We place coin-operated amusement machines in shops and cinema foyers and share the takings with the site.
We need an upright, single-player claw crane machine that sells plush toys, 300 a year.

1. It goes through a doorway 900 mm wide and 2,100 mm high, and takes no more than 1,000 mm of depth, controls included.
2. It weighs at most 120 kg, and one person can roll it on a level floor.
3. Passers-by see the toys from the front and both sides, also in dim foyers.
4. It lifts toys of up to 0.3 kg, about 120 mm wide and 200 mm tall. The toy floor carries 150 N of stock.
5. The claw covers at least 450 by 370 mm, reaches the toy floor and travels at 150 mm/s or more. We can adjust its grip.
6. It stands a play every 30 s for hours, indoors, at 5 to 35 °C, among dust and lint.
7. It runs on 230 V and draws 150 W. The claw must not fall if the power fails.
8. Players lean on the controls: 300 N down near the front edge must neither tip nor damage it.
9. Nobody can reach the toys by arm through the prize opening.
10. It takes our coin acceptor: face 65 by 125 mm, body through a 42 by 105 mm window, four M4 bolts at 52 by 112 mm. Leave a second such position.
11. Site staff load toys; only our collectors reach the cash. Doors take our 19 mm cam locks and a padlock with a 6 mm shackle.
12. We aim at €1,100 ex works. The maker is a small metalwork and joinery firm with €12,000 for all tooling. Two fitters assemble each machine without lifting gear.

The designer's answer:

**What the brief loads**

The moving load is small: a 0.3 kg toy on a claw of about 0.8 kg is 11 N on the hoist. The hard cases are people. A player puts 300 N on the front of the controls, others try the prize opening, and the claw must stay up without power. At 300 machines a year, €12,000 of tooling allows a few section dies and one small mould, but no press tools.

**A cabinet that is mostly window**

Glass on three sides leaves only corner posts to carry the top. A welded frame of 35 mm steel tube with a 1.5 mm wall needs 16.6 m at 1.58 kg/m, or 26 kg, and still needs glazing beads and a welding jig. I take 6063-T6 extrusions: 35 mm posts and 30 mm rails with slots 8 mm wide. The same slot holds 4 mm glass in a soft channel and a 15 mm plywood board by a 7.4 mm tongue. Four sections make the frame and the main door.

The frame is 800 by 700 mm. The back wall above the toy floor carries a mirror. Two lamps under the roof and light strips in the front posts serve dim foyers.

M5 screws join the rails to the posts, but the middle side rails rest on cleats in front. At the side rails the screws run through steel sleeves, which carry the clamp load past the nylon corner caps and bond the frame for its earth.

**Toys on one side, money on the other**

A partition splits the base. On its left, toys fall down a chute onto a 35° ramp and slide to a round 200 mm opening with a flap. On its right are the electrics and the cash box, behind a service door with its own lock. Coins run from the console down a closed tube. The tube ends 28 mm above the cash box's lid, so the box lifts over its 20 mm cleats and comes out.

A baffle hangs 170 mm below the toy floor, and the chute's guard rises to 1,070 mm. From the prize hole an arm must go 0.42 m to pass under the baffle, then 0.5 m up: over 0.9 m in all.

**Moving the claw over the field**

Screws are one way to drive the gantry, but 170 mm/s on a 4 mm lead needs 2,550 rpm, with a long screw and nut for each axis. Belts need pulleys and tensioners at both sides to keep the bridge square. I let the bridge and carriage drive themselves on wheels along plain 12 mm chromed rods. One shaft joins the bridge's two driven wheels and keeps it square.

The worst fixed rail carries about 50 N over 618 mm and sags 50 × 618³ / (48 × 205,000 × 1,018) = 1.2 mm. A 10 mm rod would sag twice as much. Driven wheels are acetal with polyurethane tyres; hooks under the rails and retainers under the cross rods stop derailing.

**One drive, used three times**

The price asks for one drive for bridge, carriage and hoist: a 24 V, 14 W motor at 3,000 rpm, a brass worm and a 24-tooth acetal wheel. A spur gearbox of the same ratio wastes less but lets the claw run down, so it needs a brake. The worm's lead angle is 4.1°, too shallow for the wheel to drive it back as long as friction stays above 0.07.

- Speed: 3,000 / 24 = 125 rpm, on a 26 mm tread 170 mm/s.
- Torque: 0.045 × 24 × 0.4 = 0.43 N·m.
- Hoist: 0.43 / 0.019 = 23 N on the drum's outer layer, against 11 N needed.
- Bridge: 0.43 / 0.013 = 33 N at the tread, but the tyres slip at an estimated 20 N. That still gives about 3 m/s² to some 6.8 kg, and stops it in about 5 mm.

There are no encoders. Roller switches stop the bridge at both ends, the carriage at the left and the claw at the top. At the right the carriage has a rubber buffer and a time limit; it arrives with ½ × 3.45 × 0.17² = 0.05 J.

**Cord and claw**

A single-layer drum for 1.2 m of cord is 29 mm wide, and the cord wanders along it. I wind four layers on a drum 6.4 mm wide, in line with its pulley. Lifting speed then varies with the layer, which does no harm. A sprung lever on the cord's path drops when the claw lands and stops the descent.

A solenoid closes three fingers bent from 5 mm stainless rod. Pulse width sets its pull, so two knobs in the console adjust the grip. I estimate 27 N half shut, or 27 / 3 × 33 / 89 = 3.3 N at each fingertip, before the return spring and the weight of the moving parts take their share. The coil takes 36 W at 25% duty. From the far corner it is on for 0.3 s to close, 2.3 s to lift and 3.0 s to travel: 5.6 s in 30, or 19%.

The open fingers sweep a radius of 97 mm. At the front buffer they clear the window's sill by 5 mm, which fixes the travel.

**The console**

The console is folded from 1.2 mm steel with a 2 mm deck, and is bolted from inside the cabinet. The 300 N acts 158 mm out from the front board. Over bolts 230 mm apart that is 206 N, of which the nearer upper M6 bolt takes about 180 N. For tipping, 300 × 0.253 = 76 N·m stands against 97 × 9.81 × 0.252 = 240 N·m, with the front casters swivelled back and the weight near mid-depth.

**Making it 300 times**

Sheet parts are laser-cut and bent; boards are routed. Wheels, worms and the claw's pot, cap and plunger are turned from bar. Only the corner cap is moulded, because 2,400 a year pay for a simple tool. Motors, coil, switches, supply, lamps, joystick, locks, hinges and casters are bought.

**Cables that follow the claw**

One loom hangs in a loop to the bridge and a second to the carriage, both outside the fingers' circle. A coiled lead goes on to the claw, with a plug under the carriage.

**Assembly and service**

The fitters build upwards from the base board and its casters. Boards and glass slide down the post slots before the next rail closes them in. The gantry is built on the bench and lowered in; the claw, door, roof and upper caps follow. In service the main door gives access to toys and claw, the service door to cash and electrics.

With only the inlet switch at the back, staff would load toys under a live gantry. So a roller switch behind the main door's lock side cuts the 24 V to the main board, and with it motors and claw, while the door is open. Without the 28 W of the two roof lamps, which run on 230 V and stay lit, the 133 W leave 105 / 24 = 4.4 A for a switch rated at 10 A. Its wires run inside the right front post. The locked door can give 1 mm before its cam meets the post, which leaves the roller pressed by 5 - 1 = 4 mm, just where it trips. Whether a tug at the door stops a play is to be tested; if so, a pad on the post has to take up the cam's play. Once the door is shut, the controller raises the claw and sends it home before the next play.

**Check against the brief**

1. Size: met, 809 wide, 892 deep and 1,856 mm high over caps, plugs, screws and coin plates.
2. Mass: to be tested. The design mass is 97 kg; a sum of the pieces with toys is nearer 108 kg. Four 70 kg casters carry either. Rolling by one person is to be tested.
3. View: met on three sides; brightness is to be tested.
4. Toys: lifting is to be tested. A round toy of 130 mm is too large for this claw. The floor is met: 150 N over a 460 mm span stresses the plywood to about 1 MPa, and it bears some 10 MPa for years.
5. Field: missed on the toy floor, though the claw travels 517 by 418 mm. It reaches that floor except over about 240 by 240 mm at the rear left, where the open claw meets the chute or its guard. That leaves 0.159 m² of toy floor, less than the 0.167 m² of 450 by 370 mm. Question to the buyer, to be answered before release: may the chute count towards the field? If not, the cabinet has to grow; by how much is still to be worked out, and the model doesn't have it. The fingertips park 556 mm above the floor and the hoist gives 560. Speed is met at 170 mm/s; grip is adjustable.
6. Duty: met on paper, at 19% against the coil's 25%; coil heat and lint on the rods are to be tested.
7. Power: to be tested. Claw, two motors, lights and electronics add up to 133 W before the supply's losses, so 150 W is close; above it, LED lamps must replace the fluorescent ones. Without power the worm holds the claw if its friction stays above 0.07, which is to be tested with fresh grease, or else the hoist needs a brake; the claw opens and drops its toy.
8. Leaning: tipping is met by calculation; the deck and the sheet round the bolts are to be tested, and what yields needs a backing plate.
9. Reach: met, over 0.9 m to the guard's top and 0.1 m down to the toys, against about 0.85 m for a long arm.
10. Coin positions: the first is met, the second missed. It has the face, window and bolts, but an acceptor like the first would run 0.8 mm into two potentiometer shafts, which must be shorter. The coin funnel serves only the first; a second acceptor needs a wider one.
11. Access: met at the doors, with a cam lock and a 7 mm padlock hole at each, but not yet at the outside screws.
12. Price and tooling: not costed; both sums are due before release. The shared drive, four sections, one mould and absence of encoders serve them. Hand assembly is to be tested on the first machine.

Some weak spots stay open. The claw hangs on a cord and can swing; if it strikes the sill, the gantry has to start and stop more gently. There is no stop button; the inlet switch cuts everything, but it is at the back. A risk assessment must settle whether the console gets one. The deck's screws are outside, but they lead to wiring, not to the cash box. The roof's and the frame's are outside too, so someone with tools and time can take the machine apart and reach the cash; security screws must replace them.

design.py (build123d, millimetres) builds the pieces and their assembly, and ends with product, the parts list, where each made piece names the folder of its shop programs. Its other words: bodies: what moves as one, the first standing still; joins: how the copies of a body hold; joints: a tree, each at 0 in the pose drawn; stops: copies that meet at the end of a range; loops: pins that close a linkage; couples: gears, screws, belts and cables; followers: pushed along until they touch; springs: their two ends; cables: drawn only; order: each copy with the way it comes from, and how far; show: about six seconds of the product at work; carries: the load of its use; yearly: how many are made in a year; spec: the ratings, loads, sizes and flows of such a product; drives: what moves each axis; tools: tool points with their payload. Part 1 of 5:

FILE: design.py
"""Coin-operated plush claw crane: cabinet, console, gantry, winch and solenoid claw."""

from math import acos, asin, atan, atan2, cos, degrees, hypot, pi, radians, sin, sqrt, tan

from build123d import *


# Frame. Heights are above the floor.
WIDTH, DEPTH = 800, 700
POST, RAIL, WALL = 35, 30, 1.5
SLOT, SLOT_DEEP, LIP = 8, 8, 3
PORT, PORT_D = 20, 4.2  # screw port, from the outer face
LEDGE, LEDGE_T, LEDGE_SCREW = 25, 3, 46
GROOVE, GROOVE_DEEP = 11, 3
POST_Z, POST_LENGTH = 107, 1746
BOTTOM_Z, WAIST_Z, MID_Z, SILL_Z, HEAD_Z, TOP_Z = 125, 745, 780, 988, 1632, 1835  # middles of the rails
FRONT_RAILS, SIDE_RAILS = (BOTTOM_Z, MID_Z, SILL_Z, HEAD_Z, TOP_Z), (BOTTOM_Z, WAIST_Z, TOP_Z)
CAP_T, CAP_HIGH, CAP_DRAFT = 3, 30, 0.5
POST_SLEEVE, POST_WEB = (8, 1), 2  # tube and its wall; the inner walls of a post
SLEEVE_PROUD, SLEEVE_WASHER = CAP_T + 0.5, (5.3, 10, 0.6)  # a sleeve ends just outside the cap
CHUTE_LEDGE = 30  # the ledge beside the chute ends here
CLEAT, CLEAT_T, CLEAT_LONG, CLEAT_PITCH, CLEAT_GAUGE = 20, 2, 50, 34, 11
LED_PITCH, LED_COUNT, LED_FEED_Z = 33.3, 50, 660
POST_LEAD_V, POST_LEAD_Z = 28, (690, 1162)  # the door switch's wires run inside the right post between these heights
OUT_X, OUT_Y = WIDTH / 2, DEPTH / 2
IN_X, IN_Y = OUT_X - POST, OUT_Y - POST
LEDGE_X, LEDGE_Y = OUT_X - LEDGE_SCREW, IN_Y - 26
LEDGE_SCREWS = [(s * LEDGE_X, y) for s in (-1, 1) for y in (-LEDGE_Y, 0, LEDGE_Y)]

# Boards and glass
BOARD, TONGUE, TUCK, SHOULDER_GAP = 15, 7.4, 7.5, 0.5
RECESS = LIP + (SLOT - TONGUE) / 2
FACE_Y, LINING_X, LINING_Y = OUT_Y - RECESS, OUT_X - RECESS - BOARD, OUT_Y - RECESS - BOARD
DECK_X, DECK_Y = OUT_X - RAIL - 0.5, OUT_Y - RAIL - 0.5  # half sizes of base, floor and roof
FLOOR_Z = WAIST_Z + BOARD
GLASS, BEAD = 4, 1.5
CHANNEL_W, CHANNEL_BASE, GLASS_TUCK = 7.6, 2.8, 5  # a pane's sides stay 3 from the slots' floors, with the soft channel between
GLASS_FOOT = SLOT_DEEP - CHANNEL_BASE
GLASS_HEAD = 2 * GLASS_TUCK - GLASS_FOOT
SIDE_GLASS, MIRROR_TOP = 890, 1650
MARQUEE_Z = WAIST_Z + RAIL / 2 - GLASS_FOOT + SIDE_GLASS
ROUTER_R = 5.5
PRIZE_X, PRIZE_Z, PRIZE_D, RIM_T, RIM_ANGLE = -240, 320, 200, 1.5, 359.5
FLAP_W, FLAP_T, FLAP_TOP = 212, 3, 438
SERVICE_X, SERVICE_Z, DOOR_GAP = (-81, 363), (142, 421), 2
SERVICE_LOCK, SERVICE_HASP = (332, 280), (274, 398)
SIDE_SLOT = (60, 382)
PARTITION_X, PARTITION_SCREWS = -115, (-220, 220)
CHUTE_X, CHUTE_Y, GUARD_TOP, GUARD_T, GUARD_R = -143, 75, 1070, 4, 8
GUARD_CLEATS = (-260, 200)
RAMP_KNEE, RAMP_ANGLE, RAMP_T, RAMP_LIP, RAMP_GAP, RAMP_BACK_SCREWS = -90, 35, 0.8, 20, 0.5, (-320, -160)
RAMP_Z = BOTTOM_Z + RAIL / 2 + RAMP_T  # the landing lies on the bottom rails, 75 under the flap's sweep
BAFFLE_X, BAFFLE_Y, BAFFLE_W, BAFFLE_H, HEM = -245, 60, 244, 170, 8
SENSOR_Z, SENSOR_SCREWS, SENSOR_BAR, BEAMS, BEAM_PITCH = -110, (-76, 76), (220, 14, 18), 6, 38
TRUNK_X, TRUNK, TRUNK_WALL, LOOM_X, LAMP_LEAD_X, FLOOR_NOTCH = 338.5, 25, 1, 332, 340, (302, 344, 300)
CASTER_X, CASTER_Y, CASTER_HIGH, CASTER_WHEEL, CASTER_TRAIL, CASTER_TURN = 275, 280, 110, 75, 28, 255
CASTER_BOLTS = [(x, y) for x in (-36, 36) for y in (-24, 24)]

# Main door, hinges and locks
DOOR_X, DOOR_Z, STILE, DOOR_T = 362, (1005, 1615), 38, 20
DOOR_LOCK, DOOR_HASP = (344, 1310), (155, 1601)
DOOR_W, DOOR_H, DOOR_MID = 2 * DOOR_X, DOOR_Z[1] - DOOR_Z[0], sum(DOOR_Z) / 2
DOOR_SCREW_IN, CORNER_LEG, CORNER_SCREWS = 11, 80, (40, 68)
KNUCKLE, LEAF, WRAP, DOOR_WRAP, HINGE_GAP = 6, 1, 16, 27, 3
DOOR_HINGE_SCREWS, SERVICE_HINGE_SCREWS, FLAP_HINGE_SCREWS = [58 * (k - 3.5) for k in range(8)], (-100, 0, 100), (-60, 60)
POST_HINGE_SCREWS = (-270, -116, 116, 270)
DOOR_SWITCH_Z, SWITCH_PLATE_SCREWS = 1230, [(-8.4, -25), (-8.4, 25)]  # where the door presses the roller; y and z from the switch's middle
LOCK_D, LOCK_FLATS, LOCK_LONG, CAM_T, CAM_REACH = 19, 16, 33, 3, 42  # 19 mm cam lock
CAM_GAP, DOOR_STOP, STOP_SCREWS = 1, (16, 12, 50), (-15, 15)
HASP_SLOT, HASP_W, HASP_T, HASP_PROUD, HASP_SCREWS = (40, 7), 30, 2, 13, (-15, 15)
DOOR_STOPS = [(LIP + DOOR_T + DOOR_STOP[1] / 2, z) for z in (1120, 1500)] + [(RECESS + BOARD + DOOR_STOP[1] / 2, 360)]  # behind the front, and height

# Console. Its pieces start from the middle of the deck's back edge, on the face of the front board.
CONSOLE_X, CONSOLE_Z = -20, 900
CONSOLE_W, CONSOLE_D, CONSOLE_H, CONSOLE_SLOPE, CONSOLE_T = 300, 173, 374, 25, 1.2
CONSOLE_BACK, DECK_LIP, DECK_OVER, OVERLAY_T = 3.4, 20, 5, 2
DECK_T = 2
DECK_TOP = DECK_T - CONSOLE_T
OVERLAY_TOP = DECK_TOP + OVERLAY_T
CONSOLE_BOLTS = [(x, z) for x in (-136, 136) for z in (-400, -170)]
DECK_SCREWS = [(x, y) for x in (-140, 140) for y in (-155, -22)]
LIP_SCREWS, LIP_SCREW_Z = (-117, 117), -13
COIN_DOOR_X, COIN_DOOR_Z = (-131, 115), (-341, -60)
COIN_LOCK, COIN_HASP = (-98, -165), (-112, -255)
COIN_X, COIN_Z, COIN_FACE, COIN_WINDOW = (-41, 48), -149, (65, 125), (42, 105)  # standard front-loading acceptor
COIN_BOLTS = [(x, z) for x in (-26, 26) for z in (-56, 56)]
STICK, STICK_BALL, STICK_HIGH, BUTTON, BUTTON_D, DISPLAY = (-75, -88), 35, 50, (12, -103), 28, (79, -88)
STICK_STUDS = [(x, y) for x in (-42, 42) for y in (-20, 20)]  # 95 x 65 joystick plate
DISPLAY_STUDS = (-30, 30)
PANEL_SCREWS, PANEL_SCREW_Z, PANEL_Y = (-103, -66), -110, -52
METERS, METER_X, METER_SCREWS = (-88, -124, -160), 108, (-21, 21)
POTS, POT_X = (-88, -124, -160), 58
SPEAKER, SPEAKER_SCREWS = (75, 95), (-42, 42)  # across and up the console floor
FUNNEL_X, FUNNEL_Z, FUNNEL_W, FUNNEL_LONG, FUNNEL_ANGLE, FUNNEL_SCREWS = -57, 562, 50, 185, 30, (-13, 13)
LOOM_HOLE = (30, 690)
COIN_TUBE, TUBE_LONG, TUBE_LEAN, TUBE_TOP, TUBE_SCREWS = (70, 50, 2), 350, 30, 577, (60, 260)
CASH_BOX, CASH_BOX_AT, CASH_T, CASH_LIP, CASH_PLAY = (180, 200, 120), (-7, -150), 1.2, 15, 1
HANDLE_SCREWS, HANDLE_Z, LID_MOUTH = (-48, 48), 85, (74, 84)

# Electrics in the base and under the roof
PCB, PCB_T, PCB_RADIUS, PCB_AT, PCB_LIFT = (170, 120), 1.6, 3, (-130, 300), 8  # it stands upright on the right board
PCB_HOLES = [(x, y) for x in (-79, 0, 79) for y in (-54, 54)]
SOCKETS = {"supply": (-62, 48), "gantry": (40, 46), "console": (-38, -50), "prize": (-79, -8), "tilt": (-79, -22), "left light": (-79, -36), "right light": (79, -36)}
PIN_TOP = {"supply": 9.5, "gantry": 14.2, "console": 10.2, "prize": 7.3, "tilt": 7.3, "left light": 7.3, "right light": 7.3}
SUPPLY_AT, SUPPLY_SCREWS = (90, 150), [(-86, -30), (86, 30)]
INLET, INLET_WINDOW, INLET_SCREWS = (90, 200), (47.5, 27.5), (-20, 20)  # IEC C14 module with switch and fuse
VENTS = [(x, z) for x in (60, 200) for z in (420, 450, 480, 510)]
TILT_AT, TILT_SCREWS, PARTITION_HOLE = (0, 400), (-55, 55), (30, 625)
LAMP_Y, LAMP_SCREWS, CLIP_X, CLIP_Z, TRUNK_CLIP_Z, LEAD_CLIP_Y = 150, (-220, 220), (200, -40, -280), 1790, 1700, 220
EARTH_Y, CONSOLE_EARTH, TAG_T, TAG_LONG = 150, (20, 140), 0.8, 14

# Gantry. Its pieces start from the middle of the bridge or carriage, level with the cross rods.
PARK_X, PARK_Y, ROD_Z = -264, 224, 1626
TRAVEL_X, TRAVEL_Y, TRAVEL_Z = 517, 418, 560  # the open claw stays clear of the door's sill
OVERRUN = 9  # from where an axis comes to rest to its stop; its switch trips 12 or more before the stop, and it brakes in 5
BAR, ROD_Y, TRACK_X, WHEELBASE = 12, 46, 376, 100
PLATE_X, PLATE_T, PLATE_Y, PLATE_Z = 355, 2, 74, (-24, 114)
WHEEL_D, WHEEL_FLANGE, WHEEL_W, HUB_D, HUB_LONG, SHAFT, FLAT, FLAT_W = 26, 32, 14, 18, 8, 8, 3.6, 6
TYRE_SEAT, TYRE_W, WHEEL_HUB_D, CROSS_PIN, JOURNAL = 20, 11, 24, 3, 8.005  # the journals are 8 k5
AXLE_Z, SHAFT_Z, AXLE_X, DRUM_X = (BAR + WHEEL_D) / 2, 68, 45, -3
TRACK_Z = SHAFT_Z - AXLE_Z
HOLDER_T, HOLDER_SCREWS, KEEP_GAP, RAIL_FLOAT = 6, (-18, -36), 1.3, 0.4
HOUSING_D, HOUSING_T, HOUSING_SCREW, HOUSING_PILOT = 44, 10, 16.5, 20
HOOK_SCREWS, HOOK_SCREW_Z = (-8, 8), 27
BUFFERS, BUFFER_Z, BUFFER_STUD = (-30, 30), 20, 5
PLUG, PLUG_Y, PLUG_Z, PLUG_SCREWS, PLATE_GROMMET, COVER_SCREWS = (32, 54, 26), 10, -6, (-20, 20), (22, 60), (-40, 40)
MODULE, TEETH, WORM_D, GEAR_W, MESH, BACKLASH, LEAD = 1, 24, 14, 8, 19.03, 0.15, 3.15
LEAD_ANGLE = degrees(atan(LEAD / (pi * WORM_D)))
MOTOR_D, MOTOR_LONG, MOTOR_SHAFT, MOTOR_BOSS, MOTOR_BOLT, MOTOR_OFF, MOTOR_BACK = 37, 57, 6, 12, 12.5, 23, 30
WORM_HUB, WORM_HUB_D, WORM_THREAD = 12, 12, 20
FOOT_W, FOOT_SCREWS, FOOT_BACK, FOOT_PINS, FOOT_PIN = 44, (-10, 10), 14, (-18, 18), 2.5  # the pins fix the worm's distance from its wheel
TIES, TIE_D, TIE_PILOT, TIE_THREAD = [(-64, 33), (64, 33)], 10, 6, (4, 12)
CARRIAGE_X, CARRIAGE_Y, COVER_T, COVER_TOP = 71, 70, 0.8, -11
CHASSIS_X, CHASSIS_Y, CHASSIS_T, CHASSIS_Z = 70, 34.5, 2, (-110, 44)
LIP_X, LIP_Z, SKIRT_SCREWS, SKIRT_SCREW_Y = (-59, 59), -101, (-45, 45), 27
RETAINER_X, RETAINER_D, RETAINER_LONG = (-63, 63), 12, 18
RETAINER_Z = -(BAR + RETAINER_D) / 2 - KEEP_GAP
LOOP_D, COIL_LEAD_D, MOTOR_LEAD_D, GROMMET_HOLES = 6.5, 3.2, 4, (10, 7)
COIL_LEAD_TURNS, COIL_LEAD_PITCH = 21, 3.6  # the coiled lead follows the claw down the chute to the ramp
LOOP_AT, LOOP_Y, CLAW_SOCKET, SOCKET_D, STRIP_Y, STRIP_SCREWS = (-58, -32), (62, 88), (58, 8), 12, 21, (-33, 33)
POLES = dict(zip(("top", "home", "hoist +", "common", "hoist -", "slack", "carriage +", "carriage -", "claw +", "claw -"), range(-27, 28, 6)))  # along the terminal strip
CORD, CORD_Y, PULLEY_D, PULLEY_W = 2, -15, 14, 6
DRUM_D, DRUM_W, DRUM_FLANGE, LAYERS, DRUM_GUARDS = 24, 6.4, 48, 4, (20, 235)  # three turns a layer, 1.2 m in all: the claw can land on the ramp
DRUM_FULL = DRUM_D + 2 * LAYERS * CORD
PULLEY_R = (PULLEY_D + CORD) / 2
LEVER_PULLEY = (DRUM_X + (DRUM_FULL - CORD) / 2 - PULLEY_R, -62)
FIXED_PULLEY = (LEVER_PULLEY[0] - 2 * PULLEY_R, -22)
CORD_X = FIXED_PULLEY[0] - PULLEY_R
LEVER_X, LEVER_TAIL, LEVER_W, LEVER_T, LEVER_OFF, LEVER_SWING, SPRING_PIN_Z = 44, 62, 12, 4, 3, 11, -26
STOP_PIN, LEVER_SWITCH_X = 4, 18
LEVER_PINS = [(LEVER_X + arm, LEVER_PULLEY[1] + (LEVER_W + STOP_PIN) / 2 / cos(radians(swing)) + arm * tan(radians(swing))) for arm, swing in ((-26, 0), (10, LEVER_SWING))]
GUARD_PIN = 12.5  # from a pulley's middle
GUIDE_TOP, GUIDE_LONG, GUIDE_D, GUIDE_HEAD, GUIDE_CONE, GUIDE_REST = -75, 55, 22, 21, (10, 7), 8  # the parked claw lifts it by the last
SWITCH, SWITCH_HOLES, SWITCH_TIP = (27.8, 15.9, 10.3), [(-11.1, 5.15), (11.1, -5.15)], (17, 13.2)  # V-15 microswitch
SWITCH_HINGE, SWITCH_SWING = (-11, SWITCH[1] / 2), 9.8
ROLLER, ROLLER_D, ROLLER_SWING, ROLLER_PRESS = (15.5, 17), 4.8, 12, 5  # its roller lever trips by 4 and can go 5.7
STRIKER_T, STRIKER_W, STRIKER_RISE, STRIKER_ANGLE, STRIKER_RUN = 2, 13, 7, 30, 3.5  # at rest a roller is past the slope by the last
BRIDGE_ROLLER, HOME_ROLLER, TOP_ROLLER_Z, SWITCH_SPACER = (61, 24.5), (-63, -7.5), -84, 13  # where the pressed rollers touch
SWITCH_TAB, MOTOR_TAB = (6, 3.5), (12, 4)  # terminals

# Claw. Its pieces start from the top of the cap.
POT_D, POT_BORE, POT_Z, POT_FLOOR, CAP_SCREW_Z = 42, 38.4, (-61, -2), 5, -6.5
COIL_D, COIL_LONG, PLUNGER_D, PLUNGER_LONG = 38, 46, 18, 48
CONE_D, CONE_TIP, CONE_LONG = 15.5, 7, 20  # the plunger's point enters the pole, which doubles its pull at half stroke
SEAT_D, SEAT_Z, PLUNGER_NECK = 22, (2, 3.5), 14  # the spring's seat on the plunger
POT_HOLE, LINER_OUT, POLE_SHIM = 19, 8, 0.5  # the coil's brass tube guides the plunger, and a brass shim keeps it from sticking to the pole
COLLAR_D, COLLAR_H, LUG_R, LUG_Z, STOP_D, STOP_H = 50, 8, 30, -28, 60, 6
LINK_LONG, LINK_W, LINK_T, LINK_GAP = 60, 7, 1.5, 2.5
HUB_R, HUB_H, HUB_ARM, HUB_SLOT, PIN_HOLE = 15, 8, 8, 2.4, 3.2
FINGER_D, FINGER_LEVER, FINGER_OPEN, FINGER_SWING = 5, 32, 35, 40
FINGER_HEEL, FINGER_FLAT, FINGER_SPOON = 4.5, 41, 14
FINGER_PATH = (48.5, (70, 15), 10, (82, 42), 46)  # straight, bend (angle, radius), straight, bend, straight
FINGERS = (-60, 60, 180)

# Springs: wire, outside diameter, active coils, free length
LEVER_COIL, GUIDE_COIL, CLAW_COIL = (0.7, 6, 18, 23), (0.6, 10, 5, 25), (1, 22, 6, 41)


def knuckle(angle):
    """Radius and height of the pin between link and finger, with the finger's root at that angle."""
    r = HUB_R + FINGER_LEVER * cos(radians(angle))
    return r, LUG_Z - sqrt(LINK_LONG**2 - (r - LUG_R) ** 2)


def hub_height(angle):
    return knuckle(angle)[1] - FINGER_LEVER * sin(radians(angle))


HUB_Z = hub_height(FINGER_OPEN)
STROKE = round(hub_height(FINGER_OPEN - FINGER_SWING) - HUB_Z, 1)
POLE_Z = round(HUB_Z + HUB_H / 2 + PLUNGER_LONG + POLE_SHIM + STROKE, 1)
LINK_LEAN = atan2(knuckle(FINGER_OPEN)[0] - LUG_R, LUG_Z - knuckle(FINGER_OPEN)[1])
STOP_Z = LUG_Z - (STOP_D / 2 + LINK_W / 2 / cos(LINK_LEAN) - LUG_R) / tan(LINK_LEAN)

X, Y, Z = Vector(1, 0, 0), Vector(0, 1, 0), Vector(0, 0, 1)
CUT = Mode.SUBTRACT


# Features. Each adds to, or cuts from, the part that is being built.


def across(axis, at):
    """The sketch plane square to an axis: its coordinates are (y, z), (x, z) or (x, y)."""
    return {"x": Plane.YZ.offset(at), "y": Plane.XZ.offset(-at), "z": Plane.XY.offset(at)}[axis]


def push(sketch, axis, start, end, mode):
    extrude(sketch, abs(end - start), dir={"x": X, "y": Y, "z": Z}[axis] * (1 if end > start else -1), mode=mode)


def outline(plane, corners, radius=0):
    """A polygon; a corner's third number is its own radius."""
    with BuildSketch(plane) as sketch:
        Polygon(*[c[:2] for c in corners], align=None)
        for c in corners:
            if r := (c[2] if len(c) > 2 else radius):
                fillet(sketch.vertices().sort_by_distance((c[0], c[1], 0))[0], r)
    return sketch.sketch


def prism(axis, start, end, corners, radius=0, mode=Mode.ADD):
    push(outline(across(axis, start), corners, radius), axis, start, end, mode)


def pad(axis, start, end, places, w, h, radius=0, mode=Mode.ADD):
    """Rectangles about their middles."""
    with BuildSketch(across(axis, start)) as sketch:
        with Locations(*places):
            if radius >= min(w, h) / 2:
                SlotOverall(max(w, h), min(w, h), rotation=0 if w > h else 90)
            elif radius:
                RectangleRounded(w, h, radius)
            else:
                Rectangle(w, h)
    push(sketch.sketch, axis, start, end, mode)


def disc(axis, start, end, places, d, mode=Mode.ADD):
    with BuildSketch(across(axis, start)) as sketch:
        with Locations(*places):
            Circle(d / 2)
    push(sketch.sketch, axis, start, end, mode)


def block(xs, ys, zs, mode=Mode.ADD):
    with Locations((sum(xs) / 2, sum(ys) / 2, sum(zs) / 2)):
        Box(abs(xs[1] - xs[0]), abs(ys[1] - ys[0]), abs(zs[1] - zs[0]), mode=mode)


def spin(profile, mode=Mode.ADD):
    """Revolves (radius, height) corners about Z."""
    revolve(outline(Plane.XZ, profile), Axis.Z, mode=mode)


def drill(places, way, d, depth, point=False):
    """Holes that enter at the places; with a point they end in the drill's cone."""
    with Locations(*[Plane(p, z_dir=way) for p in places]):
        Cylinder(d / 2, depth, align=(Align.CENTER, Align.CENTER, Align.MIN), mode=CUT)
        if point:
            with Locations((0, 0, depth)):
                Cone(d / 2, 0, d / 2 / tan(radians(59)), align=(Align.CENTER, Align.CENTER, Align.MIN), mode=CUT)


PITCH = {3: 0.5, 4: 0.7, 5: 0.8, 6: 1, 8: 1.25}


def tap(places, way, d, depth):
    """Blind metric threads, drilled three pitches deeper."""
    drill(places, way, d - PITCH[d], depth + 3 * PITCH[d], point=True)
    drill(places, way, d, depth)


def flange(at, out, up, width, leg, t, angle=90, corner=2, radius=None):
    """A bend and a flat leg on a sheet's edge. at: the middle of that edge on the face inside the bend. Gives the leg's plane."""
    out, up, r = Vector(out), Vector(up), radius or t
    side, centre, a = out.cross(up), Vector(at) + up * r, radians(angle)
    revolve(outline(Plane(at, side, -out), [(-width / 2, -t), (width / 2, -t), (width / 2, 0), (-width / 2, 0)]), Axis(centre, side), angle)
    normal = up * cos(a) - out * sin(a)
    plane = Plane(centre - normal * r, side, normal)
    corners = leg if isinstance(leg, list) else [(-width / 2, 0), (width / 2, 0), (width / 2, leg, corner), (-width / 2, leg, corner)]
    extrude(outline(plane, corners), t, dir=-normal)
    return plane


def lock_hole(axis, start, end, at, play=0.2, mode=CUT):
    """The double-D of a 19 mm cam lock."""
    with BuildSketch(across(axis, start)) as sketch:
        with Locations(at):
            Circle((LOCK_D + play) / 2)
            Rectangle(LOCK_FLATS + play, 2 * LOCK_D, mode=Mode.INTERSECT)
        fillet(sketch.vertices(), 3.5)
    push(sketch.sketch, axis, start, end, mode)


def frame(at, x, z):
    return Plane(at, x, z).location


def facing(at, z):
    return Plane(at, z_dir=z).location


# Frame


def post_section():
    """Outline and hollow, from the outer corner: two panel slots and the groove for the light strip."""
    floor, inner, g0, g1 = POST - SLOT_DEEP, LIP + SLOT, PORT - GROOVE / 2, PORT + GROOVE / 2
    skin = [(0, 0, 1.5), (POST, 0), (POST, LIP), (floor, LIP), (floor, inner), (POST, inner), (POST, POST), (inner, POST), (inner, floor), (LIP, floor), (LIP, POST), (0, POST),
            (0, g1), (GROOVE_DEEP, g1), (GROOVE_DEEP, g0), (0, g0)]
    a, b, c, d = floor - WALL, inner + WALL, POST - POST_WEB, GROOVE_DEEP + WALL
    return skin, [(WALL, WALL), (a, WALL), (a, b), (c, b), (c, c), (b, c), (b, a), (d, a), (d, g0 - WALL), (WALL, g0 - WALL)]


def make_post(side, end):
    """side: -1 left, 1 right; end: -1 front, 1 rear."""
    at = lambda u, v, z: (-side * u, -end * v, z - POST_Z)
    inward, backward = X * -side, Y * -end
    with BuildPart() as post:
        for corners, mode in zip(post_section(), (Mode.ADD, CUT)):
            prism("z", 0, POST_LENGTH, [(-side * c[0], -end * c[1], *c[2:]) for c in corners], 0.4, mode)
        cross_rails = FRONT_RAILS if end < 0 else SIDE_RAILS
        drill([at(0, PORT, z) for z in cross_rails], inward, 9.5, GROOVE_DEEP + WALL)  # way in for the screw
        drill([at(POST - POST_WEB, PORT, z) for z in cross_rails], inward, 5.5, POST_WEB)
        for d, depth in ((POST_SLEEVE[0] + 0.2, WALL), (5.5, POST)):
            drill([at(PORT, 0, z) for z in SIDE_RAILS if end > 0 or z != WAIST_Z], backward, d, depth)
        drill([at(OUT_X - TRACK_X, POST, ROD_Z + TRACK_Z + z) for z in HOLDER_SCREWS], -backward, 3.3, POST_WEB)
        if end < 0:
            drill([at(POST, OUT_Y - LEDGE_Y - CLEAT_PITCH, WAIST_Z - LEDGE_T - CLEAT_GAUGE)], -inward, 3.3, POST_WEB)
            drill([at(0, PORT + 2, LED_FEED_Z)], inward, 5, POST)
        if end < 0 and side < 0:
            drill([at(POST, LIP + DOOR_T + 6, DOOR_MID + z) for z in POST_HINGE_SCREWS], -inward, 2.8, POST_WEB)
        if end < 0 < side:
            drill([at(POST, v, z + k) for v, z in DOOR_STOPS for k in STOP_SCREWS], -inward, 2.8, POST_WEB)
            drill([at(POST, OUT_Y + DOOR_SWITCH.position.Y + y, DOOR_SWITCH.position.Z + z) for y, z in SWITCH_PLATE_SCREWS], -inward, 2.8, POST_WEB)
            drill([at(POST, POST_LEAD_V, z) for z in POST_LEAD_Z], -inward, GROMMET_HOLES[1], POST_WEB)
    return post.part


def make_post_sleeve():
    """Carries the pull of a side rail's screw through cap and post to the post's inner wall. It bears on bare metal there, and so bonds post and rail for the earth."""
    d, wall = POST_SLEEVE
    with BuildPart() as tube:
        disc("z", -SLEEVE_PROUD, POST - POST_WEB, [(0, 0)], d)
        disc("z", -SLEEVE_PROUD, POST - POST_WEB, [(0, 0)], d - 2 * wall, CUT)
    return tube.part


def rail_section(ledge):
    """Outline and hollows, from the middle of the outer face; the side rails have a ledge for the level boards."""
    h, floor, inner = RAIL / 2, RAIL / 2 - SLOT_DEEP, LIP + SLOT
    lower = [(0, -h), (LIP, -h), (LIP, -floor), (inner, -floor), (inner, -h), (RAIL, -h)]
    shelf = [(RAIL, 0), (RAIL + LEDGE, 0), (RAIL + LEDGE, LEDGE_T), (RAIL, LEDGE_T)] if ledge else []
    with BuildSketch() as hollows:
        with Locations(*[((inner + RAIL) / 2, s * (h - WALL + 1) / 2) for s in (-1, 1)]):
            RectangleRounded(RAIL - inner - 2 * WALL, h - WALL - 1, 0.5)
        with Locations((PORT, 0)):
            Circle(5, mode=CUT)
            Circle(PORT_D / 2)
        with Locations(((WALL + inner) / 2, 0)):
            RectangleRounded(inner - WALL, 2 * (floor - WALL), 0.5)
    return outline(Plane.XY, lower + shelf + [(u, -v) for u, v in reversed(lower)], 0.4), hollows.sketch


def make_rail(length, ledge, hasp=False):
    skin, hollows = rail_section(ledge)
    with BuildPart() as rail:
        extrude(skin, length / 2, both=True)
        extrude(hollows, length / 2, both=True, mode=CUT)
        for s in (-1, 1):
            drill([(PORT, 0, s * length / 2)], Z * -s, 5, 20)  # M5
        if ledge:
            drill([(LEDGE_SCREW, 0, y) for y in (-LEDGE_Y, 0, LEDGE_Y)], Y, 3.3, LEDGE_T)
            drill([(LEDGE_SCREW, 0, EARTH_Y)], Y, 4.5, LEDGE_T)  # earth screw
        if hasp:
            drill([(RAIL, 8, DOOR_HASP[0] + x) for x in HASP_SCREWS], -X, 2.8, WALL)
    return rail.part


def make_head_rail():
    return make_rail(2 * IN_X, False, True)


def make_cross_rail():
    return make_rail(2 * IN_X, False)


def make_side_rail():
    return make_rail(2 * IN_Y, True)


def make_chute_rail():
    """The left middle rail: no ledge stands in a falling prize's way."""
    side_rail = make_side_rail()
    with BuildPart() as rail:
        add(side_rail)
        prism("y", -1, LEDGE_T + 1, [(RAIL + 0.5, CHUTE_LEDGE, 5), (2 * RAIL, CHUTE_LEDGE), (2 * RAIL, OUT_Y), (RAIL + 0.5, OUT_Y)], mode=CUT)
    return rail.part


CAP_FOOT, CAP_LEAN = CAP_T - CAP_HIGH, tan(radians(CAP_DRAFT))


def make_cap_blank():
    """The outside of a corner cap, from the outer corner of the post's end."""
    with BuildPart() as blank:
        for z, a, b in ((CAP_FOOT, -CAP_T - CAP_LEAN * CAP_HIGH, POST + 1.3), (CAP_T, -CAP_T, POST + 1)):
            with BuildSketch(Plane.XY.offset(z)):
                with Locations(((a + b) / 2, (a + b) / 2)):
                    RectangleRounded(b - a, b - a, 3)
        loft()
        fillet(blank.faces().sort_by(Axis.Z)[-1].edges(), 1)
    return blank.part


def make_corner_cap(holes=True):
    blank = make_cap_blank()
    with BuildPart() as cap:
        add(blank)
        for z, a in ((CAP_FOOT, CAP_LEAN * CAP_FOOT), (0, 0)):
            with BuildSketch(Plane.XY.offset(z)):
                Polygon((a, a), (2 * POST, a), (2 * POST, 2 * POST), (a, 2 * POST), align=None)
        loft(mode=CUT)
        if holes:
            drill([(PORT, -2 * CAP_T, TOP_Z - POST_Z - POST_LENGTH)], Y, POST_SLEEVE[0] + 0.2, 2 * CAP_T)
            drill([(-2 * CAP_T, PORT, TOP_Z - POST_Z - POST_LENGTH)], X, POST_SLEEVE[0] + 0.2, 2 * CAP_T)
    return cap.part


def make_cleat():
    with BuildPart() as cleat:
        prism("z", -CLEAT_LONG / 2, CLEAT_LONG / 2, [(0, 0), (CLEAT, 0), (CLEAT, CLEAT_T), (CLEAT_T, CLEAT_T), (CLEAT_T, CLEAT), (0, CLEAT)])
        for s in (-1, 1):
            drill([(CLEAT_GAUGE, 0, s * CLEAT_PITCH / 2)], Y, 4.5, CLEAT_T)
            drill([(0, CLEAT_GAUGE, s * CLEAT_PITCH / 2)], X, 4.5, CLEAT_T)
    return cleat.part


# Boards. The upright ones start from the middle of their lower shoulder on the outer face, with +y inward.


def tongued_board(width, height):
    """A board for an opening of that size, rebated from the inside so that a tongue sits in the slots."""
    pad("y", 0, TONGUE, [(0, height / 2)], width + 2 * TUCK, height + 2 * TUCK)
    pad("y", TONGUE, BOARD, [(0, (height - SHOULDER_GAP) / 2)], width - 2 * SHOULDER_GAP, height - SHOULDER_GAP)


def pilots(places, way=-Y):
    """Blind pilot holes for 3.5 mm screws."""
    drill(places, way, 2.5, 12, point=True)


BOARD_Z = BOTTOM_Z + RAIL / 2
SERVICE_MID = sum(SERVICE_Z) / 2
SERVICE_HINGE_X = SERVICE_X[0] - HINGE_GAP / 2
RAMP_SCREWS = [(RAMP_KNEE + s * cos(radians(RAMP_ANGLE)) + 12 * sin(radians(RAMP_ANGLE)), RAMP_Z + s * sin(radians(RAMP_ANGLE)) - 12 * cos(radians(RAMP_ANGLE))) for s in (90, 420)]
RAMP_BACK_Z = RAMP_Z + (LINING_Y - RAMP_KNEE) * tan(radians(RAMP_ANGLE)) + 12
UP_THE_TUBE = Vector(0, -sin(radians(TUBE_LEAN)), cos(radians(TUBE_LEAN)))
TUBE_FOOT = Vector(FUNNEL_X, -LINING_Y, TUBE_TOP) - UP_THE_TUBE * TUBE_LONG
TUBE_FIXINGS = [tuple(TUBE_FOOT + UP_THE_TUBE * s)[1:] for s in TUBE_SCREWS]
PCB_SCREWS = [(PCB_AT[0] - x, PCB_AT[1] + y) for x, y in PCB_HOLES]
CASH_CLEATS = [(Vector(*CASH_BOX_AT, BOTTOM_Z) + out * (size / 2 + CASH_PLAY), out) for out, size in ((-Y, CASH_BOX[1]), (Y, CASH_BOX[1]), (X, CASH_BOX[0]))]
CASH_SCREWS = [tuple(at + out * CLEAT_GAUGE + out.cross(Z) * (s * CLEAT_PITCH / 2))[:2] for at, out in CASH_CLEATS for s in (-1, 1)]


def make_front_board():
    inner = lambda x, z: (x, BOARD, z - BOARD_Z)
    left, top = SERVICE_X[0] - HINGE_GAP, SERVICE_Z[1] + DOOR_GAP - BOARD_Z
    with BuildPart() as board:
        tongued_board(2 * IN_X, MID_Z - RAIL / 2 - BOARD_Z)
        prism("y", 0, BOARD, [(left, -20), (OUT_X, -20), (OUT_X, top), (left, top, ROUTER_R)], mode=CUT)
        disc("y", 0, BOARD, [(PRIZE_X, PRIZE_Z - BOARD_Z)], PRIZE_D + 2 * RIM_T + 0.1, CUT)
        pad("y", 0, BOARD, [(FUNNEL_X, FUNNEL_Z + 25 - BOARD_Z)], FUNNEL_W + 12, 56, 3.5, CUT)
        disc("y", 0, BOARD, [(LOOM_HOLE[0], LOOM_HOLE[1] - BOARD_Z)], 30, CUT)
        drill([inner(CONSOLE_X + x, CONSOLE_Z + z) for x, z in CONSOLE_BOLTS], -Y, 6.6, BOARD)
        drill([inner(PRIZE_X + x, FLAP_TOP - 8) for x in FLAP_HINGE_SCREWS], -Y, 7, 3, point=True)  # room for the flap's screw heads
        pilots([inner(SERVICE_HINGE_X - 10, SERVICE_MID + z) for z in SERVICE_HINGE_SCREWS]
               + [inner(SERVICE_HASP[0] + x, SERVICE_HASP[1] + 40) for x in HASP_SCREWS]
               + [inner(PRIZE_X + x, FLAP_TOP + 16) for x in FLAP_HINGE_SCREWS]
               + [inner(FUNNEL_X + x, FUNNEL_Z - 16) for x in FUNNEL_SCREWS])
    return board.part


def make_service_door():
    (x0, x1), (z0, z1) = SERVICE_X, SERVICE_Z
    with BuildPart() as door:
        prism("y", 0, BOARD, [(0, 0, 1), (x1 - x0, 0, 1), (x1 - x0, z1 - z0, 1), (0, z1 - z0, 4)])
        lock_hole("y", 0, BOARD, (SERVICE_LOCK[0] - x0, SERVICE_LOCK[1] - z0))
        pad("y", 0, BOARD, [(SERVICE_HASP[0] - x0, SERVICE_HASP[1] - z0)], *HASP_SLOT, HASP_SLOT[1] / 2, CUT)
        pilots([(SERVICE_HINGE_X + 10 - x0, BOARD, SERVICE_MID + z - z0) for z in SERVICE_HINGE_SCREWS])
    return door.part


def make_side_board(side):
    with BuildPart() as board:
        tongued_board(2 * IN_Y, WAIST_Z - RAIL / 2 - BOARD_Z)
        if side > 0:
            pad("y", 0, BOARD, [(SIDE_SLOT[0], SIDE_SLOT[1] - BOARD_Z)], 90, 12, 6, CUT)
            pilots([(y, BOARD, z - BOARD_Z) for y, z in PCB_SCREWS])
    return board.part


def make_lower_back():
    with BuildPart() as board:
        tongued_board(2 * IN_X, WAIST_Z - RAIL / 2 - BOARD_Z)
        pad("y", 0, BOARD, [(-INLET[0], INLET[1] - BOARD_Z)], INLET_WINDOW[0] + 2.5, INLET_WINDOW[1] + 1.5, 3.5, CUT)
        drill([(-INLET[0], BOARD, INLET[1] + z - BOARD_Z) for z in INLET_SCREWS], -Y, 2.5, BOARD)
        pad("y", 0, BOARD, [(-x, z - BOARD_Z) for x, z in VENTS], 100, 8, 4, CUT)
        pilots([(-x, BOARD, RAMP_BACK_Z - BOARD_Z) for x in RAMP_BACK_SCREWS])
    return board.part


def make_upper_back():
    with BuildPart() as board:
        tongued_board(2 * IN_X, TOP_Z - WAIST_Z - RAIL)
        pilots([(-x, BOARD, CLIP_Z + 14 - FLOOR_Z) for x in CLIP_X] + [(14 - LOOM_X, BOARD, TRUNK_CLIP_Z - FLOOR_Z)])
    return board.part


def level_corners(front=DECK_Y):
    """A level board, notched round the four posts."""
    x, y = IN_X - 2, IN_Y - 2
    right = [(x, -front), (x, -y, ROUTER_R), (DECK_X, -y), (DECK_X, y), (x, y, ROUTER_R), (x, DECK_Y)]
    return right + [(-c[0], *c[1:]) for c in reversed(right)]


CASTERS = [(x * CASTER_X, y * CASTER_Y) for y in (-1, 1) for x in (-1, 1)]
PARTITION_MID = PARTITION_X + BOARD / 2
GUARD_SCREWS = [(GUARD_CLEATS[0] + s * CLEAT_PITCH / 2, CHUTE_Y - GUARD_T - CLEAT_GAUGE) for s in (-1, 1)] + [(CHUTE_X + GUARD_T + CLEAT_GAUGE, GUARD_CLEATS[1] + s * CLEAT_PITCH / 2) for s in (-1, 1)]
BAFFLE_SCREWS = [(BAFFLE_X + x, BAFFLE_Y - 16) for x in (-80, 80)]


def make_base_board():
    with BuildPart() as board:
        prism("z", 0, BOARD, level_corners())
        disc("z", 0, BOARD, LEDGE_SCREWS + [(PARTITION_MID, y) for y in PARTITION_SCREWS], 4.5, CUT)
        disc("z", 0, BOARD, [(cx + x, cy + y) for cx, cy in CASTERS for x, y in CASTER_BOLTS] + [(LEDGE_X, EARTH_Y)], 10, CUT)
        pilots([(x, y, BOARD) for x, y in CASH_SCREWS] + [(SUPPLY_AT[0] + x, SUPPLY_AT[1] + y, BOARD) for x, y in SUPPLY_SCREWS], -Z)
    return board.part


FLOOR_SCREWS, CLEAT_SCREWS = [(-LEDGE_X, 0), (LEDGE_X, 0), (LEDGE_X, LEDGE_Y)], [(s * LEDGE_X, -LEDGE_Y) for s in (-1, 1)]


def make_prize_floor():
    with BuildPart() as board:
        prism("z", 0, BOARD, level_corners(LINING_Y - 0.5))
        prism("z", 0, BOARD, [(-OUT_X, CHUTE_Y + 3), (CHUTE_X - 3, CHUTE_Y + 3, ROUTER_R), (CHUTE_X - 3, OUT_Y), (-OUT_X, OUT_Y)], mode=CUT)
        disc("z", 0, BOARD, FLOOR_SCREWS + [(PARTITION_MID, y) for y in PARTITION_SCREWS], 4.5, CUT)
        disc("z", 0, BOARD, GUARD_SCREWS + BAFFLE_SCREWS, 2.5, CUT)
        disc("z", 0, BOARD, CLEAT_SCREWS, 3, CUT)
        x0, x1, y = FLOOR_NOTCH
        prism("z", 0, BOARD, [(x0, y, ROUTER_R), (x1, y, ROUTER_R), (x1, OUT_Y), (x0, OUT_Y)], mode=CUT)  # it passes the loom's plugs
    return board.part


def make_roof():
    with BuildPart() as board:
        prism("z", 0, BOARD, level_corners())
        disc("z", 0, BOARD, LEDGE_SCREWS, 4.5, CUT)
        pilots([(x, s * LAMP_Y, 0) for x in LAMP_SCREWS for s in (-1, 1)] + [(LAMP_LEAD_X - 11.5, LEAD_CLIP_Y, 0)], Z)
    return board.part


def make_partition():
    high = WAIST_Z - BOTTOM_Z
    with BuildPart() as board:
        pad("x", 0, BOARD, [(0, high / 2)], 2 * DECK_Y, high)
        disc("x", 0, BOARD, [(y, z - BOTTOM_Z) for y, z in TUBE_FIXINGS + [(TILT_AT[0], TILT_AT[1] + z) for z in TILT_SCREWS]], 2.5, CUT)
        disc("x", 0, BOARD, [(y, z - BOTTOM_Z) for y, z in RAMP_SCREWS], 4, CUT)
        disc("x", 0, BOARD, [(PARTITION_HOLE[0], PARTITION_HOLE[1] - BOTTOM_Z)], 12, CUT)
        drill([(BOARD / 2, y, 0) for y in PARTITION_SCREWS], Z, 3, 25, point=True)
        drill([(BOARD / 2, y, high) for y in PARTITION_SCREWS], -Z, 3, 25, point=True)
    return board.part


# Glazing. Each sheet stands about the middle of its opening, with y through it.

LOW_OPENING = (2 * IN_X, SILL_Z - MID_Z - RAIL)
MARQUEE_OPENING = (2 * IN_X, TOP_Z - HEAD_Z - RAIL)
SIDE_OPENING = (2 * IN_Y, TOP_Z - WAIST_Z - RAIL)
DOOR_OPENING = (DOOR_W - 2 * STILE, DOOR_H - 2 * STILE)
SIDE_MID = (TOP_Z + WAIST_Z) / 2


def make_pane(opening, low=None, high=None):
    w, h = opening[0] / 2 + GLASS_TUCK, opening[1] / 2
    with BuildPart() as pane:
        block((-w, w), (-GLASS / 2, GLASS / 2), (-h - GLASS_FOOT if low is None else low, h + GLASS_HEAD if high is None else high))
    return pane.part


def make_front_marquee():
    return make_pane(MARQUEE_OPENING)


def make_side_marquee():
    return make_pane(SIDE_OPENING, low=MARQUEE_Z - SIDE_MID)


def make_glazing_channel(opening):  # one length off the roll, notched at the corners; its gripping ribs are left off
    w, h = opening
    middle, wide, high = (0, (GLASS_HEAD - GLASS_FOOT) / 2), w + 2 * GLASS_TUCK, h + 2 * GLASS_TUCK
    with BuildPart() as channel:
        pad("y", -CHANNEL_W / 2, CHANNEL_W / 2, [middle], wide + 2 * CHANNEL_BASE, high + 2 * CHANNEL_BASE)
        pad("y", -CHANNEL_W / 2, CHANNEL_W / 2, [(0, 0)], w - 2 * BEAD, h - 2 * BEAD, mode=CUT)
        pad("y", -GLASS / 2, GLASS / 2, [middle], wide, high, mode=CUT)
    return channel.part


def make_mirror():
    with BuildPart() as mirror_glass:
        block((3 - IN_X, IN_X - 3), (-GLASS, 0), (0, MIRROR_TOP - FLOOR_Z))
    return mirror_glass.part


# Chute


def make_prize_rim():
    with BuildPart() as rim:
        revolve(outline(Plane.XZ, [(PRIZE_D / 2, 0), (PRIZE_D / 2 + RIM_T, 0), (PRIZE_D / 2 + RIM_T, BOARD), (PRIZE_D / 2, BOARD)]), Axis.Z, RIM_ANGLE)
    return rim.part


def make_prize_flap():
    """Its lower end follows the hole, so that it sweeps little of the landing."""
    w, middle = FLAP_W / 2, PRIZE_Z - FLAP_TOP
    with BuildPart() as flap:
        prism("y", 0, FLAP_T, [(-w, middle), (w, middle), (w, 0, 8), (-w, 0, 8)])
        disc("y", 0, FLAP_T, [(0, middle)], FLAP_W)
        disc("y", 0, FLAP_T, [(x, -8) for x in FLAP_HINGE_SCREWS], 3.4, CUT)
    return flap.part


def make_chute_guard():
    high, left, rear = GUARD_TOP - FLOOR_Z, 15 - OUT_X - CHUTE_X, LINING_Y - GLASS - 2 - CHUTE_Y
    with BuildPart() as guard:
        prism("y", -GUARD_T, 0, [(left, 0), (-GUARD_R, 0), (-GUARD_R, high), (left, high, 5)])
        flange((-GUARD_R, 0, high / 2), X, Y, high, rear - GUARD_R, GUARD_T, radius=GUARD_R)
        drill([(x - CHUTE_X, 0, CLEAT_GAUGE) for x, _ in GUARD_SCREWS[:2]], -Y, 4.5, GUARD_T)
        drill([(0, y - CHUTE_Y, CLEAT_GAUGE) for _, y in GUARD_SCREWS[2:]], X, 4.5, GUARD_T)
    return guard.part


RAMP_W = LINING_X + PARTITION_X - RAMP_GAP
RAMP_X = PARTITION_X - RAMP_W / 2


def make_ramp():
    """Every edge is folded or lies against a board or post, out of a finger's way."""
    t, w, a = RAMP_T, RAMP_W / 2 - 2 * RAMP_T, radians(RAMP_ANGLE)
    back, front, rail = t * tan(a / 2), RAMP_GAP - LINING_Y - RAMP_KNEE, 1 - DECK_Y - RAMP_KNEE
    post_x, post_y = 1 - IN_X - RAMP_X, 1 - IN_Y - RAMP_KNEE
    long, notch = (LINING_Y - RAMP_KNEE + back - 2 * t) / cos(a), (LINING_Y - IN_Y + 1) / cos(a)
    with BuildPart() as ramp:
        prism("z", -t, 0, [(-w, -back), (-w, post_y), (post_x, post_y, 1), (post_x, front), (w, front), (w, -back)])
        flange((w, (rail - 5) / 2, -t), X, -Z, -5 - rail, RAIL / 2 - t, t)
        slope = flange((0, -back, 0), Y, Z, 2 * w, [(-w, 0), (w, 0), (w, long), (post_x, long), (post_x, long - notch, 1), (-w, long - notch)], t, RAMP_ANGLE)
        for s, start, end in ((-1, 40, long - 40), (1, 10, long - 20)):
            flange(slope.from_local_coords((s * w, (start + end) / 2, -t)), X * s, -slope.z_dir, end - start, RAMP_LIP, t)
        flange(slope.from_local_coords(((post_x + w) / 2, long, 0)), slope.y_dir, slope.z_dir, w - post_x, RAMP_LIP, t, 90 - RAMP_ANGLE)
        drill([(RAMP_W / 2, y - RAMP_KNEE, z - RAMP_Z) for y, z in RAMP_SCREWS], -X, 2.6, t)
        drill([(x - RAMP_X, LINING_Y - RAMP_KNEE, RAMP_BACK_Z - RAMP_Z) for x in RAMP_BACK_SCREWS], -Y, 4.2, t)
    return ramp.part


BEAM_X = [(k - (BEAMS - 1) / 2) * BEAM_PITCH for k in range(BEAMS)]


def make_baffle():
    with BuildPart() as baffle:
        block((-BAFFLE_W / 2, BAFFLE_W / 2), (-1, 0), (-BAFFLE_H, -2))
        flange((0, -1, -2), Z, -Y, BAFFLE_W, 24, 1)
        flange((0, -1, -BAFFLE_H), -Z, -Y, BAFFLE_W, HEM, 1, 180)
        disc("z", -1, 0, [(x - BAFFLE_X, y - BAFFLE_Y) for x, y in BAFFLE_SCREWS], 4.2, CUT)
        disc("y", -1, 0, [(x, SENSOR_Z) for x in BEAM_X], 9, CUT)
        disc("y", -1, 0, [(x, SENSOR_Z) for x in SENSOR_SCREWS], 3.4, CUT)
    return baffle.part


# Main door. A frame member runs along z; x goes in from its outer edge, y back from its face.


def door_section():
    floor, a, b = STILE - SLOT_DEEP, (DOOR_T - SLOT) / 2, (DOOR_T + SLOT) / 2
    skin = [(0, 0, 1), (STILE, 0, 1), (STILE, a), (floor, a), (floor, b), (STILE, b), (STILE, DOOR_T), (0, DOOR_T)]
    edge, root = STILE - WALL, floor - WALL
    return skin, [(WALL, WALL), (edge, WALL), (edge, a - WALL), (root, a - WALL), (root, b + WALL), (edge, b + WALL), (edge, DOOR_T - WALL), (WALL, DOOR_T - WALL)]


def make_door_member(kind):
    """kind: top, bottom, hinge or lock."""
    half = (DOOR_W if kind in ("top", "bottom") else DOOR_H) / 2
    screws = [s * (half - k) for s in (-1, 1) for k in CORNER_SCREWS] + (list(DOOR_HINGE_SCREWS) if kind == "hinge" else [])
    with BuildPart() as member:
        for corners, mode in zip(door_section(), (Mode.ADD, CUT)):
            prism("z", -half, half, corners, 0.4, mode)
        prism("y", 0, DOOR_T, [(0, -half), (STILE, STILE - half), (STILE, half - STILE), (0, half)], mode=Mode.INTERSECT)
        drill([(DOOR_SCREW_IN, DOOR_T, z) for z in screws], -Y, 2.8, WALL)
        if kind == "lock":
            lock_hole("y", 0, DOOR_T, (DOOR_X - DOOR_LOCK[0], 0))
        if kind == "top":
            pad("y", 0, DOOR_T, [(DOOR_Z[1] - DOOR_HASP[1], DOOR_HASP[0])], HASP_SLOT[1], HASP_SLOT[0], HASP_SLOT[1] / 2, CUT)
    return member.part


def make_corner_plate():
    a, b = 3, 2 * DOOR_SCREW_IN - 3
    with BuildPart() as plate:
        prism("z", 0, 1.5, [(a, a), (CORNER_LEG, a), (CORNER_LEG, b), (b, b, 6), (b, CORNER_LEG), (a, CORNER_LEG)], 2)
        disc("z", 0, 1.5, [p for k in CORNER_SCREWS for p in ((k, DOOR_SCREW_IN), (DOOR_SCREW_IN, k))], 4, CUT)
    return plate.part


def make_hasp(door, foot, rise, screws=True):
    """A padlock tongue through a door of that thickness; its foot lies on a face that far behind the door's."""
    t, w, wide = HASP_T, HASP_W / 2, HASP_W / 2 + 10
    with BuildPart() as hasp:
        if foot > door + 2 * t:
            prism("z", -t / 2, t / 2, [(-w, -HASP_PROUD, 6), (w, -HASP_PROUD, 6), (w, door), (wide, door), (wide, foot - t), (-wide, foot - t), (-wide, door), (-w, door)])
            flange((0, foot - t, t / 2), Y, Z, 2 * wide, rise + 5, t)
        else:
            prism("z", -t / 2, t / 2, [(-w, -HASP_PROUD, 6), (w, -HASP_PROUD, 6), (w, foot - t), (-w, foot - t)])
            flange((0, foot - t, t / 2), Y, Z, 2 * w, [(-w, 0), (w, 0), (w, 6), (wide, 16), (wide, rise + 5, 2), (-wide, rise + 5, 2), (-wide, 16), (-w, 6)], t)
        disc("z", -t, t, [(0, -HASP_PROUD / 2)], 7, CUT)
        if screws:
            disc("y", foot, foot + t, [(x, rise) for x in HASP_SCREWS], 4.2, CUT)
    return hasp.part


def make_door_hasp():
    return make_hasp(DOOR_T, RAIL - LIP, HEAD_Z + 8 - DOOR_HASP[1])


def make_service_hasp():
    return make_hasp(BOARD, BOARD, 40)


def make_coin_hasp():
    return make_hasp(CONSOLE_T, CONSOLE_T, 26, False)


def make_door_stop():
    """Takes a push on the main or the service door into the right post."""
    with BuildPart() as stop:
        Box(*DOOR_STOP)
        disc("x", -DOOR_STOP[0] / 2, DOOR_STOP[0] / 2, [(0, z) for z in STOP_SCREWS], 4, CUT)
    return stop.part


def make_switch_plate():
    """Carries the door switch. Starts from the post's face, level with the switch's middle."""
    with BuildPart() as plate:
        pad("x", 0, -PLATE_T, [(-2, 0)], 22, 62, 3)
        disc("x", 0, -PLATE_T, [(-y, x) for x, y in SWITCH_HOLES], 3, CUT)
        disc("x", 0, -PLATE_T, SWITCH_PLATE_SCREWS, 4, CUT)
    return plate.part


def make_lock_cam():
    with BuildPart() as cam:
        prism("z", 0, CAM_T, [(-9, -9, 8), (CAM_REACH, -9, 6), (CAM_REACH, 9, 6), (-9, 9, 8)])
        pad("z", 0, CAM_T, [(0, 0)], 7.2, 7.2, 0.5, CUT)
    return cam.part


# Console

COIN_DOOR_MID = sum(COIN_DOOR_Z) / 2
CONSOLE_INSIDE = CONSOLE_W / 2 - CONSOLE_T

def make_console_box():
    t, half = CONSOLE_T, CONSOLE_W / 2
    top, bend_y, leg = -3 * t - 1, 2 * t - CONSOLE_D, CONSOLE_D - 2 * t - CONSOLE_BACK
    low = -CONSOLE_H - leg * tan(radians(CONSOLE_SLOPE))
    (x0, x1), (z0, z1) = COIN_DOOR_X, COIN_DOOR_Z
    with BuildPart() as box:
        block((2 * t - half, half - 2 * t), (-CONSOLE_D, t - CONSOLE_D), (-CONSOLE_H, top))
        prism("y", -CONSOLE_D, t - CONSOLE_D, [(x0 - DOOR_GAP, z0 - DOOR_GAP), (x1 + HINGE_GAP, z0 - DOOR_GAP), (x1 + HINGE_GAP, z1 + DOOR_GAP), (x0 - DOOR_GAP, z1 + DOOR_GAP)], 1, CUT)
        for s in (-1, 1):
            high, inside = top + CONSOLE_H, s * CONSOLE_INSIDE
            flange((s * (half - 2 * t), t - CONSOLE_D, top - high / 2), X * s, Y, high, 5, t, corner=0)
            prism("x", inside, s * half, [(bend_y, top), (bend_y, -CONSOLE_H), (-CONSOLE_BACK, low), (-CONSOLE_BACK, -442), (-2 * t, -442), (-2 * t, -142), (-CONSOLE_BACK, -142),
                                          (-CONSOLE_BACK, top), (-12, top), (-12, top + 1), (-165, top + 1), (-165, top)])
            flange((inside, -2 * t, -292), Y, X * -s, 300, 24, t)
            flange((inside, -88.5, top + 1), Z, X * -s, 153, 13, t)
        disc("y", -t, 0, CONSOLE_BOLTS, 8.7, CUT)
        disc("z", -2 * t, -t, DECK_SCREWS, 2.8, CUT)
        disc("y", -CONSOLE_D, t - CONSOLE_D, [(x, LIP_SCREW_Z) for x in LIP_SCREWS], 2.8, CUT)
        disc("x", CONSOLE_INSIDE, half, [(y, PANEL_SCREW_Z) for y in PANEL_SCREWS], 4.5, CUT)
    return box.part


def make_console_floor():
    t, w, long = CONSOLE_T, CONSOLE_INSIDE - 2 * CONSOLE_T, (CONSOLE_D - 6) / cos(radians(CONSOLE_SLOPE))
    with BuildPart() as floor:
        block((-w, w), (0, long), (0, t))
        for s in (-1, 1):
            flange((s * w, long / 2 - 4, t), X * s, Z, long - 20, 16, t)
        disc("z", 0, t, [(SPEAKER[0] + r * cos(2 * pi * k / n), SPEAKER[1] + r * sin(2 * pi * k / n)) for r, n in ((0, 1), (12, 6), (24, 12)) for k in range(n)], 6, CUT)
        disc("z", 0, t, [(SPEAKER[0], SPEAKER[1] + y) for y in SPEAKER_SCREWS], 4.5, CUT)
        disc("z", 0, t, [CONSOLE_EARTH], 4, CUT)
    return floor.part


def deck_holes(start, end):
    disc("z", start, end, [STICK], 26, CUT)
    disc("z", start, end, [BUTTON], BUTTON_D + 0.4, CUT)
    disc("z", start, end, DECK_SCREWS, 4.2, CUT)
    pad("z", start, end, [DISPLAY], 40, 26, 2, CUT)
